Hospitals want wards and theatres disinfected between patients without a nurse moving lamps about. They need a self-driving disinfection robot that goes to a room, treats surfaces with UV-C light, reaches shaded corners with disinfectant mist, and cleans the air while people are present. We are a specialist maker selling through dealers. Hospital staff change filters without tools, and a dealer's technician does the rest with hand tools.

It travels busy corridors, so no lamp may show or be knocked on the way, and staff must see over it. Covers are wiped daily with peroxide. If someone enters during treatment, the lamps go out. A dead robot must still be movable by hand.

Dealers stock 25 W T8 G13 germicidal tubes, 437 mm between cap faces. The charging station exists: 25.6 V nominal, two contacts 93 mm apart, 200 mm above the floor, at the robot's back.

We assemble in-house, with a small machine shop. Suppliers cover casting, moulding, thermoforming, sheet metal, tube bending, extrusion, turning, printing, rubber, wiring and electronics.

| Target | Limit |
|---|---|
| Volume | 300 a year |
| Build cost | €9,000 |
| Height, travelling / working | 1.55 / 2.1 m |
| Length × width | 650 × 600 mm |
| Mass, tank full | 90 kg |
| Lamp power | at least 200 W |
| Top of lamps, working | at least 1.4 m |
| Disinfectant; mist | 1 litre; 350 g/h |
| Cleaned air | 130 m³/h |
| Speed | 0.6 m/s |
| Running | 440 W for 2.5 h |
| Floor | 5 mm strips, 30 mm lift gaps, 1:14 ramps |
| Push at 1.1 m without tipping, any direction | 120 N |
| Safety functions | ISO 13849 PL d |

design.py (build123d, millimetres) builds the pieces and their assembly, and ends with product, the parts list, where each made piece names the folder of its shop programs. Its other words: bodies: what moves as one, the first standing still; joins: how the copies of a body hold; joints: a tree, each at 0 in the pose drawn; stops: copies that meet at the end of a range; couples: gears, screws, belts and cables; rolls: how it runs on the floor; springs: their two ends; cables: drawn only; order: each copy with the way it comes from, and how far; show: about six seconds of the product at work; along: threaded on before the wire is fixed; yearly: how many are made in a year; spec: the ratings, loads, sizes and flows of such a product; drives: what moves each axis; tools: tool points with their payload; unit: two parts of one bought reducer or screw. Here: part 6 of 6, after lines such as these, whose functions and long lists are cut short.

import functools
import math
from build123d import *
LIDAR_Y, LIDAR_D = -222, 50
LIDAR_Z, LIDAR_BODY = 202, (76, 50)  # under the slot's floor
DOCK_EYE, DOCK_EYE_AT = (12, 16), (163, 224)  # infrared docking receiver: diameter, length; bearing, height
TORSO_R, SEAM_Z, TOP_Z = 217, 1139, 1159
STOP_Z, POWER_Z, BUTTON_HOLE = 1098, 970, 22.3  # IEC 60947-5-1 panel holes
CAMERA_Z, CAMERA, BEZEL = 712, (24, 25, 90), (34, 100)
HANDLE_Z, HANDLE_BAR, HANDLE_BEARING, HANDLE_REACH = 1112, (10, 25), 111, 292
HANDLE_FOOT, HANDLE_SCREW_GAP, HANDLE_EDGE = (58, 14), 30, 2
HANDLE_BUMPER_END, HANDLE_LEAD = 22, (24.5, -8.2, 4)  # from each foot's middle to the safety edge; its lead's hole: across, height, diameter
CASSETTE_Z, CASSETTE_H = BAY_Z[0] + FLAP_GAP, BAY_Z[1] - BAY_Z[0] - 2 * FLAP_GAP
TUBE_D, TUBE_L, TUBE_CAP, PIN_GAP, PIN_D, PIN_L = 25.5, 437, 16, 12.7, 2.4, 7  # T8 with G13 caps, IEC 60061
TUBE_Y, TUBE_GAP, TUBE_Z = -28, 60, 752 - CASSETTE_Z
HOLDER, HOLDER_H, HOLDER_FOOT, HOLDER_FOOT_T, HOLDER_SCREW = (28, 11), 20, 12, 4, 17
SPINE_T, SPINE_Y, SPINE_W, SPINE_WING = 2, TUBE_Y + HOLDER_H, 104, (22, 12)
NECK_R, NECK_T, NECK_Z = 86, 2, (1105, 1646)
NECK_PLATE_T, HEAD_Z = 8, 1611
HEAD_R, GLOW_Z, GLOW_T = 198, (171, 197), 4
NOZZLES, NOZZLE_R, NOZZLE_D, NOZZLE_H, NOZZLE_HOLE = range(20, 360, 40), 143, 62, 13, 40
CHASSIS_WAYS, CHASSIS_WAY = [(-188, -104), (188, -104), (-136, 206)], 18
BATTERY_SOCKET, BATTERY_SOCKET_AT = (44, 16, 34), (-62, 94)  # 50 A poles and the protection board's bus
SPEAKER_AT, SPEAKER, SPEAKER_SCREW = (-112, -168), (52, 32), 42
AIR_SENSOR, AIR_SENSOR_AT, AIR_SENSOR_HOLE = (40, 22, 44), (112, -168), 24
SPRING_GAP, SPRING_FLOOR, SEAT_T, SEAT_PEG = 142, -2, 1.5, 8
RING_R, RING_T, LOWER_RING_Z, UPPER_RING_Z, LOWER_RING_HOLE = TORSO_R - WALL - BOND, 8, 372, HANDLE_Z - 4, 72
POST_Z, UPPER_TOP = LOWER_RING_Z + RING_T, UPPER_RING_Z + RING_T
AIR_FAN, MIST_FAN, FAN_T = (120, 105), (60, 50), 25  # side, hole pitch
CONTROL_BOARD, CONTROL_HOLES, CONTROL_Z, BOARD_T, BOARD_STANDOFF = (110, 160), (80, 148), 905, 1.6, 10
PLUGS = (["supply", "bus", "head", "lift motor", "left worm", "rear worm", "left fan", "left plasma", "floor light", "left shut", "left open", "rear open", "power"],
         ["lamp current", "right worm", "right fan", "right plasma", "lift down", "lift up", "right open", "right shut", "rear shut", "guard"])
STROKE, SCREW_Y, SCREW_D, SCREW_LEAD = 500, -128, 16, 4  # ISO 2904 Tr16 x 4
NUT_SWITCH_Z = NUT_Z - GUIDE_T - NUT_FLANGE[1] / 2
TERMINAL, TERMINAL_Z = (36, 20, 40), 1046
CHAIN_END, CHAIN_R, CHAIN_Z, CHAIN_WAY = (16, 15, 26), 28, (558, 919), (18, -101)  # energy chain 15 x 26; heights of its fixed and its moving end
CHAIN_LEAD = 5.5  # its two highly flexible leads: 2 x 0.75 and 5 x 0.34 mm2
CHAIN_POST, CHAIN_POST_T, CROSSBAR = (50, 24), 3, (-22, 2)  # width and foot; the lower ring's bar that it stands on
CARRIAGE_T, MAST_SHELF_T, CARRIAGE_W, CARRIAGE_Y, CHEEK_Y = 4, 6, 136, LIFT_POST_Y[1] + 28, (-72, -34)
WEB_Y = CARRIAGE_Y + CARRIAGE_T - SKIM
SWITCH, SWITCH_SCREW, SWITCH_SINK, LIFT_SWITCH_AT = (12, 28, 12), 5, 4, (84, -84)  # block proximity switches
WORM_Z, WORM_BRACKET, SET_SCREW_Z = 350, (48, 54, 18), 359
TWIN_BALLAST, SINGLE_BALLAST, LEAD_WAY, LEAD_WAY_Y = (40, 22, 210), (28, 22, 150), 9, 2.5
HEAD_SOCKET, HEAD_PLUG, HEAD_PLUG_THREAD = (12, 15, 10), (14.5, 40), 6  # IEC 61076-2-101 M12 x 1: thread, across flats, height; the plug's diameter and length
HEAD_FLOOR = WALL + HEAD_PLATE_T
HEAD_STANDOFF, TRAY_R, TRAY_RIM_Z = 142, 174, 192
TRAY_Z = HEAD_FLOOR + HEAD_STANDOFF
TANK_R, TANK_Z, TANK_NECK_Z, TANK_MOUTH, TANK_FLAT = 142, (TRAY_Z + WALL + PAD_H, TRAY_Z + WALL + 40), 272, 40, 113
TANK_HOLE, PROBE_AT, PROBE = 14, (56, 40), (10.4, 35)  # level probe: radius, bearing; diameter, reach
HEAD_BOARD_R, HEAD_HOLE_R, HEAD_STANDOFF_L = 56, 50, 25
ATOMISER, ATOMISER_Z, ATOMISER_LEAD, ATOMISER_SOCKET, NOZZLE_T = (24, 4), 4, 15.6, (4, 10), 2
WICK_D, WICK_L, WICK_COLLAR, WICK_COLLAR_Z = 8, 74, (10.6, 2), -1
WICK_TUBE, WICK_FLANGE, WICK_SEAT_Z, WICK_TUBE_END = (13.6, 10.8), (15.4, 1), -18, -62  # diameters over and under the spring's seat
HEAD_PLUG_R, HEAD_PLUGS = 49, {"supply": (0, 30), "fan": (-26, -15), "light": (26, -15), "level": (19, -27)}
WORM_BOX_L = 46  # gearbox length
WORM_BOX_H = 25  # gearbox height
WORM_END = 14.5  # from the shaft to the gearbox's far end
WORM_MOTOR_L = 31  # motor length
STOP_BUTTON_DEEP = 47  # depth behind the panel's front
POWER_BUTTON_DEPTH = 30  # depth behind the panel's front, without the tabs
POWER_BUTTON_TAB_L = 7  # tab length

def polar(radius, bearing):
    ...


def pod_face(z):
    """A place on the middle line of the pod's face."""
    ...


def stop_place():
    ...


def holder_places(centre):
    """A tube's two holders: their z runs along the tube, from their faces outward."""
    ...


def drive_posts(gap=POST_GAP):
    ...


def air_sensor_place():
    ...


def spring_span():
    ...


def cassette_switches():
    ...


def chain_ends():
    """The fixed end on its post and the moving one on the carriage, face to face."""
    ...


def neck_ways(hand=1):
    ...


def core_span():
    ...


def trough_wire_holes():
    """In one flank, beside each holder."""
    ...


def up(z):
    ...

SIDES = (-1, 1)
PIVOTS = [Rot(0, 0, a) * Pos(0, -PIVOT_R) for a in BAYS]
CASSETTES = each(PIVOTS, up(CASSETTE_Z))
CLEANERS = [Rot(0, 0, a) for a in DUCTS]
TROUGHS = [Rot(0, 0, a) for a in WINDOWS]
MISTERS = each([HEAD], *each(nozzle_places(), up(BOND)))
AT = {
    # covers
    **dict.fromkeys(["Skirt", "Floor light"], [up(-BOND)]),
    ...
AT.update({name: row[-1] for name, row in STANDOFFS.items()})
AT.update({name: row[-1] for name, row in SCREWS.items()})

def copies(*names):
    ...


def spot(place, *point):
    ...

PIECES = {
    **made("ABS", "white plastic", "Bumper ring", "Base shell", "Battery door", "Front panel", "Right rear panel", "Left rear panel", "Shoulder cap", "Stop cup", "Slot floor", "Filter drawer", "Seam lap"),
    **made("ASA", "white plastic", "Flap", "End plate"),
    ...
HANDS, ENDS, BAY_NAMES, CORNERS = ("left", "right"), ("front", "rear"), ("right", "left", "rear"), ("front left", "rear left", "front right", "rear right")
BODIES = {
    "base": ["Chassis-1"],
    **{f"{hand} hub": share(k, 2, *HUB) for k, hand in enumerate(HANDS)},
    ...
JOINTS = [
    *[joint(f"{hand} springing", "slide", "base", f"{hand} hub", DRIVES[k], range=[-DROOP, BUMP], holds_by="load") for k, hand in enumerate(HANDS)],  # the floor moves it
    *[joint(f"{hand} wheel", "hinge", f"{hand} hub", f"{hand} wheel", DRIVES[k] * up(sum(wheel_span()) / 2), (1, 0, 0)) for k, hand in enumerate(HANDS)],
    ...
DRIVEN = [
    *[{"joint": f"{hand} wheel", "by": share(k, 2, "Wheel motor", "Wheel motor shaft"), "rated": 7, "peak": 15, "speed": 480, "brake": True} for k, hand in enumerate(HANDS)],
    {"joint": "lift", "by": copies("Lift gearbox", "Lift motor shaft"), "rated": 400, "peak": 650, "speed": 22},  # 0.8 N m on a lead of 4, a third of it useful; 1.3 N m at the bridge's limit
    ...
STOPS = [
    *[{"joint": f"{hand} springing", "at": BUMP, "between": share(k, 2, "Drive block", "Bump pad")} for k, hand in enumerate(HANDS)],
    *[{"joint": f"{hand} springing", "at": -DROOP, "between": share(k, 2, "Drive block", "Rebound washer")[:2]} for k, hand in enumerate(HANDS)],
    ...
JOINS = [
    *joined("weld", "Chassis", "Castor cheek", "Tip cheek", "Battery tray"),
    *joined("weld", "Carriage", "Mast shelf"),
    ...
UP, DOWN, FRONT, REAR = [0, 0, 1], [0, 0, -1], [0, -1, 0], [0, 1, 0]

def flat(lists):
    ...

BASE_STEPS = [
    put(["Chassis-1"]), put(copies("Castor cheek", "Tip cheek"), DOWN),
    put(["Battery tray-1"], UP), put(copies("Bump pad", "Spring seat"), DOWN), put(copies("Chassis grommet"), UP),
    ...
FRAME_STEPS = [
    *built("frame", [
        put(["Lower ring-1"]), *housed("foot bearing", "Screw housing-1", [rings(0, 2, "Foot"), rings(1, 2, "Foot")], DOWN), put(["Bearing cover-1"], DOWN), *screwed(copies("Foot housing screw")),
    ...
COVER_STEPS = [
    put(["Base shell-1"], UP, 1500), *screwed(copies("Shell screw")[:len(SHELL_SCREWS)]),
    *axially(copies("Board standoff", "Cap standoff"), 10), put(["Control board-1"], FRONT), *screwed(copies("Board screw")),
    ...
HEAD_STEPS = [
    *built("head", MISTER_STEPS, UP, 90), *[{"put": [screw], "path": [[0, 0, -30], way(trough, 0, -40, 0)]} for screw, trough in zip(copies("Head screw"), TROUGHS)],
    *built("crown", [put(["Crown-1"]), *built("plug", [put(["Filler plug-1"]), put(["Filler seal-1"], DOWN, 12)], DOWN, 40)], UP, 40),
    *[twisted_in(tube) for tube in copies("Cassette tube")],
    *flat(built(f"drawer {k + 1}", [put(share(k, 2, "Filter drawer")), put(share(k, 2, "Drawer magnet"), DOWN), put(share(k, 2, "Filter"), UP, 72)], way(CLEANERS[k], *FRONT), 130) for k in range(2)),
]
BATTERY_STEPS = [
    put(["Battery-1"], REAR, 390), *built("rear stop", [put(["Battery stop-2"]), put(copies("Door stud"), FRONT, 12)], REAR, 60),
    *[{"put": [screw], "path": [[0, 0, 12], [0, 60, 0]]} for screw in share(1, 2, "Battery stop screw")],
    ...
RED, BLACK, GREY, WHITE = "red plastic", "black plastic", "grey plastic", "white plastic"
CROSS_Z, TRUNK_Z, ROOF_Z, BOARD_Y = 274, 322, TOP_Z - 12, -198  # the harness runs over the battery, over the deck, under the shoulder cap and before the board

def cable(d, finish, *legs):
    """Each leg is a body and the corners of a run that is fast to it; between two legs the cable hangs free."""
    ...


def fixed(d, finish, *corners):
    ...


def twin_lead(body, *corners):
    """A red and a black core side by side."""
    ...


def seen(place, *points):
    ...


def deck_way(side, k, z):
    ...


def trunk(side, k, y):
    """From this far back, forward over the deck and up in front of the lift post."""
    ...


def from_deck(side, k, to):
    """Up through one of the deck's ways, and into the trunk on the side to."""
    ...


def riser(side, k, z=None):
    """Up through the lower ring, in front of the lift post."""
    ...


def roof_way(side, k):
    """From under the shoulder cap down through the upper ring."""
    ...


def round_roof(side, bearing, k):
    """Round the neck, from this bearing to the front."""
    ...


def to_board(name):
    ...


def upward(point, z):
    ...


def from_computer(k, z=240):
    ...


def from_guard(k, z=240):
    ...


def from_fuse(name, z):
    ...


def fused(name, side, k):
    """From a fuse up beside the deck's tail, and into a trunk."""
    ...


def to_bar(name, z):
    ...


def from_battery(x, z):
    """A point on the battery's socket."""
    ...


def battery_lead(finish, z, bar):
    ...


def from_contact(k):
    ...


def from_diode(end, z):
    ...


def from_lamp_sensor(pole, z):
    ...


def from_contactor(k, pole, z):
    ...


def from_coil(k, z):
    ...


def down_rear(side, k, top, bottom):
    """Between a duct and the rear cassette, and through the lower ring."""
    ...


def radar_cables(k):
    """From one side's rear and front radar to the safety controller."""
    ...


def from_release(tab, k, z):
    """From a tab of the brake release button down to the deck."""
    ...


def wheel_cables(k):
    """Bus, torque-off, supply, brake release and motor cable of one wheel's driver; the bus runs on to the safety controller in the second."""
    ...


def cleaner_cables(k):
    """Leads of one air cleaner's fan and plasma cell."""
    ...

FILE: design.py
def cassette_cables(k):
    """One cassette's motor lead, switch leads, lamp lead through the hollow pivot, and holder wires."""
    bay, frame, body = BAY_NAMES[k], PIVOTS[k], f"{BAY_NAMES[k]} cassette"
    s, z, back = 1 if k == 0 else -1, WORM_Z - WORM_BOX_H / 2, WORM_BOX_L + WORM_MOTOR_L - WORM_END + 8
    motor = fixed(3, BLACK, *seen(frame, (8, back, z), (8, back + 25, z)), (s * 42, -90, z), *riser(s, 10 + k // 2, z), *to_board(f"{bay} worm"))
    switches = []
    for (x, y), state in zip(cassette_switches(), ("shut", "open")):
        side, n = 1 if f"{bay} {state}" in PLUGS[1] else -1, 3 + k + (state == "open") * 3
        way_round = round_roof(side, 130, n - 3) if k == 2 else round_roof(side, 30, n - 3)
        switches.append(fixed(3, BLACK, *seen(frame, (x, y + SWITCH[1] / 2, UPPER_TOP + 6), (x, 52, UPPER_TOP + 6), (x, 52, ROOF_Z)), *way_round, *roof_way(side, n), *to_board(f"{bay} {state}")))
    ends = [TUBE_Z + side * TWIN_BALLAST[2] / 2 for side in (1, -1)]
    feed = [*fused(f"{bay} lamps", s, k + 1), (s * (22 + 4 * k), BOARD_Y - 6, CONTROL_Z - 100),
            (s * (22 + 4 * k), BOARD_Y - 6, CONTROL_Z + 90), *roof_way(s, k)[::-1], *(round_roof(s, 150, 5)[::-1] if k == 2 else []), *seen(frame, (0, 0, ROOF_Z + 6), (0, 0, UPPER_TOP + 12))]
    # The lamp lead lies loose in pivot and grommet, and twists over its whole length from there to the ballast
    lamp = cable(4, WHITE, ("base", feed), (body, seen(CASSETTES[k], (0, 1.7, CASSETTE_H + 8), (0, 1.7, CASSETTE_H - 30), (0, 8, CASSETTE_H - 70), (0, 8, ends[0]))))
    wires = [cable(2.5, WHITE, (body, seen(CASSETTES[k], (side * 12, 8, end), (side * 12, 8, (end + 2 * TUBE_Z + way_ * TUBE_L) / 3 + way_ * 10), (side * TUBE_GAP / 2, 8, TUBE_Z + way_ * (TUBE_L / 2 - 25)),
                                           (side * TUBE_GAP / 2, 8, hole), (side * TUBE_GAP / 2, SPINE_Y, hole))))
             for side in SIDES for way_, end, hole in zip((1, -1), ends, (spot(p, 0, 0, HOLDER[1] / 2)[2] for p in holder_places(TUBE_Z)))]
    return [motor, *switches, lamp, *wires]


def mast_chain():
    """The energy chain hangs in a U between its ends; with the mast down it dips through lower ring and deck."""
    (fast, moving), (high, thick, _) = chain_ends(), CHAIN_END
    mouth = [(high / 2, -thick / 2, 0), (high / 2 + 3, -thick / 2, 0)]
    return cable(thick, BLACK, ("base", seen(fast, *mouth)), ("mast", seen(moving, *mouth[::-1])))


def mast_leads(side, finish, *feed):
    """One of the chain's two cables: tied up the post and into the fixed end, and from the moving end to the carriage's terminal."""
    (high, thick, _), z = CHAIN_END, TRUNK_Z + 14
    (_, y, top), (_, y_mast, start) = (spot(end, -high / 2, -thick / 2, 0) for end in chain_ends())
    behind = (side * 24, CROSSBAR[1] + 6)
    return [fixed(CHAIN_LEAD, finish, *feed, (*behind, z), (*behind, top + 22), (side * 8, y, top + 22), (side * 8, y, top)),
            cable(CHAIN_LEAD, finish, ("mast", [(side * 9, y_mast + 3, start), (side * 9, y_mast + 3, TERMINAL_Z - TERMINAL[2] / 2)]))]


def from_terminal(k, way_):
    """From the carriage's terminal up through one of the shelf's ways."""
    x, y, z = (-13, 4, 13, -4)[k], CARRIAGE_Y + 18, TERMINAL_Z + TERMINAL[2] / 2
    return [(x, y, z), (x, y, z + 20), (*way_, z + 20), (*way_, NECK_Z[0] + 60)]


def neck_cables(k):
    """One neck ballast's feed and the wires to its two holders."""
    ballast, ends = AT["Single ballast"][k], [side * SINGLE_BALLAST[2] / 2 for side in (1, -1)]
    x, y = min(neck_ways(-1), key=lambda p: math.dist(p, spot(ballast, 0, 0, 0)[:2]))
    feed = cable(4, WHITE, ("mast", from_terminal((2, 1, 0)[k], (x + 3, y)) + seen(ballast, (6, -14, ends[1] - 50), (6, -14, ends[1]))))
    holes = [TROUGHS[k] * up(core_span()[0]) * hole for hole in trough_wire_holes()]
    return [feed] + [cable(2.5, WHITE, ("mast", seen(ballast, (-6, -12, end), (-6, -12, 1.6 * end)) + seen(hole, (0, 0, 14), (0, 0, -10.2)))) for end, hole in zip(ends, holes)]


def to_head_board(point, z):
    return [(*point, HEAD_Z + z), (*point, HEAD_Z + TRAY_Z - HEAD_STANDOFF_L - BOARD_T)]


def head_leads():
    """Up the neck to the head's plug, with 200 of slack folded over a ballast; and from its socket to the board."""
    (x0, y0), (x, y), end = neck_ways(-1)[1], neck_ways()[1], HEAD_Z - HEAD_PLUG[1]
    fold = [(x0 - 3, y0, end - 230), (35, y, end - 160), (35, y, end - 40), (0, y + 8, end - 40), (0, y + 8, end - 125), (-35, y, end - 125), (-35, y, end - 60), (x, y, end - 15)]
    return [cable(5, GREY, ("mast", [*from_terminal(3, (x0 - 3, y0)), *fold, (x, y, end)])),
            cable(5, GREY, ("mast", [(x, y, HEAD_Z + HEAD_FLOOR + HEAD_SOCKET[2]), (x, y, HEAD_Z + 45), *to_head_board(HEAD_PLUGS["supply"], 90)]))]


def in_head(bearing, *section):
    return [(*polar(r, bearing), HEAD_Z + z) for r, z in section]


# Rails. The battery gives 25.6 V, 50 A at most, behind its own protection board. Every lead that leaves the fuse block has a fuse of its own.
#   Live bar: computer, 5 A: it takes 1 A, with the lidar, camera, air sensor, speaker, docking receiver and the battery's bus on its sockets;
#     standby, 3 A: behind the power button it feeds the control board's 3.3 V, the floor light, the switches, and the safety controller with its radars and coils (1.4 A);
#     brake release, 3 A: through the release button to both drivers' brake inputs. While it is held the robot can be pushed,
#     also switched off or with the stop button down; the computer shuts down at a tenth of the charge, which is kept for this;
#     charging, 25 A, through the diode, so that the contacts are dead away from the station; Contactor-1, 40 A.
#   Drive bar, behind Contactor-1: two wheel drivers, 15 A each (one cable to each motor for its phases, brake and encoder);
#     control board, 10 A: behind its relay lie the lift motor's bridge (3.5 A), a 12 V converter for the three worm motors' bridges (1 A each),
#     and on three 1.85 A resettable fuses the two air cleaners and, by the chain, the oscillator board with the nine atomisers, mist fan, head light and level probe.
#   Lamp bar, behind Contactor-1, Contactor-2 and the lamp sensor: three twin ballasts (2.2 A), 4 A each, and by the chain three single ones (3.3 A), 5 A.
#     A dead tube shows as 1.1 A missing, and voids the cycle.
# The safety controller reads the stop button's two channels apart, the three safety edges (the handle's shares the rear bumper's plug), the lidar, the four radars and the contactors' mirror contacts. On a stop it opens Contactor-2 and the
# board's relay at once, has the drivers slow down at 0.8 m/s2, and a second later takes their torque off and opens Contactor-1; only then do the brakes fall in.
# The relay closes before Contactor-1, so it never makes the inrush; the board reads the rail behind it, and a welded contact bars the next start.
# The control board's inputs are the nine proximity switches and the lamp sensor; a CAN bus joins it, the computer, safety controller, drivers and oscillator board.
# Full speed, 0.7 m/s, is allowed only forward and while the lidar's safe outputs report its field free: 700 ahead and 100 past each flank, for 105 of reaction, 317 of braking, 150 for a foot
# under the scan and 100 to spare. Else, and in reverse, the drivers hold a safely limited 0.08 m/s, from which an edge stops the robot in 5.6 of its 9 mm.
# The tubes burn: they light only once the room is cleared, and the safety controller opens Contactor-2 when any radar sees somebody. The control board then lowers the mast. Four fields of 120 degrees stand 90 apart, and close 0.4 m from the base.
# A sheathed cable is drawn once for all its cores, without its plugs and ties; at a contactor only the plus core is broken, and the minus core runs on to the fuse block's bar
CABLES = [
    battery_lead(RED, 7, "live"),
    battery_lead(BLACK, -7, "minus"),
    fixed(3, GREY, *upward(from_battery(0, BATTERY_SOCKET[2] / 2), CROSS_Z), *from_computer(8, CROSS_Z)[::-1]),
    fixed(4, BLACK, *from_contact(0), (-60, 238, 200), (-120, 225, 200), *to_bar("charger minus", 200)),
    fixed(4, RED, *from_contact(1), *from_diode(1, 200)[::-1]),
    fixed(4, RED, *from_diode(-1, 192), *from_fuse("charging", 192)[::-1]),
    fixed(3, GREY, spot(AT["Dock receiver"][0], 0, 0, -DOCK_EYE[1]), *upward(spot(AT["Dock receiver"][0], 0, 0, -32), CROSS_Z), *from_computer(9, CROSS_Z)[::-1]),
    fixed(7, RED, *from_fuse("contactor", CROSS_Z + 8), *from_contactor(0, -1, CROSS_Z + 8)[::-1]),
    fixed(7, RED, *from_contactor(0, 1, CROSS_Z), *to_bar("drive", CROSS_Z)),
    fixed(7, RED, *from_contactor(0, 1, 230), *from_contactor(1, 1, 230)[::-1]),
    fixed(7, RED, *from_contactor(1, -1, 222), *from_lamp_sensor(1, 222)[::-1]),
    fixed(7, RED, *from_lamp_sensor(-1, CROSS_Z), *to_bar("lamp", CROSS_Z)),
    fixed(3, GREY, *from_lamp_sensor(0, riser(1, 4)[0][2]), *trunk(1, 4, 45), *to_board("lamp current")),
    fixed(5, BLACK, *from_fuse("computer", CROSS_Z + 16), *from_computer(6, CROSS_Z + 16)[::-1]),
    fixed(6, BLACK, *fused("board", -1, 0), *to_board("supply")),
    fixed(4, BLACK, *fused("standby", -1, 2), *to_board("supply")),
    fixed(2.5, RED, *from_release(0, 1, 312), *from_fuse("release", 312)[::-1]),
    fixed(4, GREY, *from_computer(4), *from_deck(1, 4, -1), *to_board("bus")),
    fixed(4, BLACK, *from_computer(3), *from_deck(1, 5, 1), (10, -205, CAMERA_Z - 95), (0, -217, CAMERA_Z - 70), (0, -217, CAMERA_Z - CAMERA[2] / 2)),
    *[fixed(4, BLACK, *source, (s * 100, -150, 240), (s * 20, -160, 240), (s * 20, LIDAR_Y + LIDAR_BODY[0] / 2, 240)) for s, source in ((1, from_computer(0)), (-1, from_guard(12)))],
    fixed(3, BLACK, *from_computer(5), deck_way(1, 6, CROSS_Z), deck_way(1, 6, 316), (-60, -5, 316), (-100, -100, 312), (SPEAKER_AT[0], -125, 326), (SPEAKER_AT[0], SPEAKER_AT[1] + 20, 326)),
    fixed(3, BLACK, *from_computer(2), deck_way(1, 7, CROSS_Z), deck_way(1, 7, 316), (95, -100, 312), *seen(air_sensor_place(), (-38, -10, 0), (-AIR_SENSOR[0] / 2, -10, 0))),
    fixed(4, GREY, *from_guard(3), *from_deck(-1, 3, 1), *to_board("guard")),
    fixed(4, RED, *from_guard(2), *from_deck(-1, 5, -1), (-16, BOARD_Y, CONTROL_Z - 100), (-16, BOARD_Y, CONTROL_Z + 90), *seen(stop_place(), (-5, 0, -STOP_BUTTON_DEEP - 18), (-5, 0, -STOP_BUTTON_DEEP))),
    *[fixed(3, BLACK, *from_coil(k, CROSS_Z + 8), *from_guard(7 + k, CROSS_Z + 8)[::-1]) for k in range(2)],
    *flat(radar_cables(k) for k in range(2)),
    fixed(3, BLACK, (0, -269.4, 95), (0, -240, 95), (-44, -234, 115), (-128, -214, 115), (-191, -108, 115), (-191, -108, 244), *from_guard(0, 244)[::-1]),
    fixed(3, BLACK, (0, 269.4, 95), (0, 243, 95), (-100, 222, 95), *upward((CHASSIS_WAYS[2][0] + 2, CHASSIS_WAYS[2][1] + 2, 95), 252), *from_guard(9, 252)[::-1]),
    fixed(3, BLACK, *seen(AT["Handle foot"][1], *[(HANDLE_LEAD[0], y, z) for y, z in ((-TORSO_R - HANDLE_FOOT[1] - HANDLE_BAR[0] - 0.1, HANDLE_LEAD[1]), (-200, HANDLE_LEAD[1]), (-200, -52))]),
          *seen(CLEANERS[0], (72, -186, HANDLE_Z - 52)), *down_rear(1, 1, HANDLE_Z - 52, 308), deck_way(-1, 1, 308), deck_way(-1, 1, CROSS_Z + 8), *from_guard(9)[::-1]),
    fixed(3, BLACK, (*polar(243.8, 192), 25), *upward((*polar(222, 192), 25), 105), (-105, 220, 105), *upward((CHASSIS_WAYS[2][0] - 2, CHASSIS_WAYS[2][1] + 2, 105), 190), *upward((-125, 160, 260), riser(-1, 7)[0][2]),
          *trunk(-1, 7, 45), *to_board("floor light")),
    fixed(4, BLACK, (-14, SCREW_Y, 184.5), (-14, SCREW_Y, 165), *upward((-52, -112, 165), CROSS_Z + 8), *from_deck(-1, 6, -1), *to_board("lift motor")),
    *[fixed(3, BLACK, *seen(switch, (0, SWITCH[1] / 2, 8), (0, SWITCH[1], 8)), (90, -170, z + 8 * k), (56, -186, z + 40 * k), *way_up, *to_board(name))
      for switch, z, k, way_up, name in zip(AT["Lift switch"], (POST_Z, UPPER_RING_Z), (1, -1), ([(56, -186, CAMERA_Z)], []), ("lift down", "lift up"))],
    fixed(3, BLACK, *seen(pod_face(POWER_Z), (0, 0, -POWER_BUTTON_DEPTH - POWER_BUTTON_TAB_L), (0, 0, -56)), *to_board("power")),
    *flat(wheel_cables(k) for k in range(2)),
    *flat(cleaner_cables(k) for k in range(2)),
    *flat(cassette_cables(k) for k in range(3)),
    mast_chain(),
    *mast_leads(1, WHITE, *from_fuse("mast lamps", TRUNK_Z + 14)),
    *mast_leads(-1, GREY, *to_board("head")[::-1], *riser(-1, 1, TRUNK_Z + 14)[::-1]),
    cable(3, BLACK, ("mast", [*seen(AT["Nut switch"][0], (0, 0, 22.3), (0, 0, 36), (0, TERMINAL_Z - NUT_SWITCH_Z, 36)), (0, WEB_Y + TERMINAL[1], TERMINAL_Z)])),
    *flat(neck_cables(k) for k in range(3)),
    *head_leads(),
    *twin_lead("mast", *in_head(-90, (MIST_FAN[0] / 2 - 1, 15), (48, 15), (48, 60)), *to_head_board(HEAD_PLUGS["fan"], 95)),
    *twin_lead("mast", *in_head(80, (174.5, GLOW_Z[0] + 7), (178, 146), (120, 104)), *to_head_board(HEAD_PLUGS["light"], 104)),
    cable(2, BLACK, ("mast", [*in_head(PROBE_AT[1], (PROBE_AT[0] + PROBE[0] / 2 + 2, TANK_Z[1] + 4), (TRAY_R + 9, TANK_Z[1] + 4), (TRAY_R + 9, TRAY_Z - 3), (115, 104)), *to_head_board(HEAD_PLUGS["level"], 104)])),
    *[cable(2, WHITE, ("mast", [*seen(mister, (0, -ATOMISER_LEAD, ATOMISER_Z - ATOMISER_SOCKET[1]), (0, -ATOMISER_LEAD, -20)), *in_head(a, (TRAY_R + 9, TRAY_RIM_Z + 6), (TRAY_R + 9, TRAY_Z - 3), (115, 110)), *to_head_board(polar(HEAD_PLUG_R, a), 110)]))
      for a, mister in zip(NOZZLES, MISTERS)],
]

SHUT, OPEN = ({f"{bay} cassette": angle for bay in BAY_NAMES} for angle in (180, 0))

# With the mast up and the tank full the robot weighs 795 N, and its centre of mass lies 573 high. The drive wheels carry 370 N and grip with 222; the leading castors climb 5 mm with 112 N and 10 mm with 173,
# and the anti-tip roller 10 mm with 191. All six wheels stay down to 58 N m forward (1.3 m/s2) and 50 sideways; beyond that the springs resist, until a roller or a bump pad bears.
# At the handle's height it then holds 123 N forward and sideways, 133 backward and 104 over a corner, or 15 degrees of slope.
# Each air cleaner moves 75 m3/h against 160 Pa. The mast sinks by its own weight, 125 N, and the nut switch stops the lift as soon as anything holds the head up.
product = {
    "name": "UV and dry mist disinfection robot",
    "yearly": 300,
    "pieces": PIECES,
    "bodies": BODIES,
    "joins": JOINS,
    "joints": JOINTS,
    "stops": STOPS,
    "drives": DRIVEN,
    "couples": [{"follows": "lift screw", "drive": "lift", "ratio": -360 / SCREW_LEAD, "between": ["Lead screw-1", "Lead nut-1"], "unit": True}],
    "springs": [{"copy": spring, "from": [f"{HANDS[k // 2]} hub", [*seat, spring_span()[0]]], "to": ["base", [*seat, spring_span()[1]]]}
                for k, (spring, seat) in enumerate(zip(copies("Wheel spring"), drive_posts(SPRING_GAP)))]
    + [{"copy": spring, "from": ["mast", spot(mister, 0, 0, WICK_SEAT_Z)], "to": ["mast", spot(mister, 0, 0, WICK_COLLAR_Z)]} for spring, mister in zip(copies("Wick spring"), MISTERS)],
    "rolls": {"along": FRONT, "wheels": [[f"{hand} wheel", f"Tyre-{k + 1}"] for k, hand in enumerate(HANDS)] + [[f"{corner} castor", f"Castor wheel-{k + 1}"] for k, corner in enumerate(CORNERS)]},
    "tools": [{"on": "Tank-1", "at": [0, 0, HEAD_Z + sum(TANK_Z) / 2], "payload_kg": 1.1}],  # a litre of disinfectant
    "cables": CABLES,
    "order": BASE_STEPS + FRAME_STEPS + COVER_STEPS + HEAD_STEPS + BATTERY_STEPS,
    "show": [{"move": {"lift": -STROKE, **SHUT}, "seconds": 1.5}, {"move": {"roll": 600}, "seconds": 1.5}, {"move": {"lift": 0, **OPEN}, "seconds": 1.5}, {"light": True, "seconds": 0.5},
             {"move": {"roll": 900, "left fan": 1440, "right fan": 1440, "mist fan": 1440}, "seconds": 1.5}],
    "spec": {"grams": 70000, "volts": 25.6, "watts": 440, "run_hours": 2.5},
}
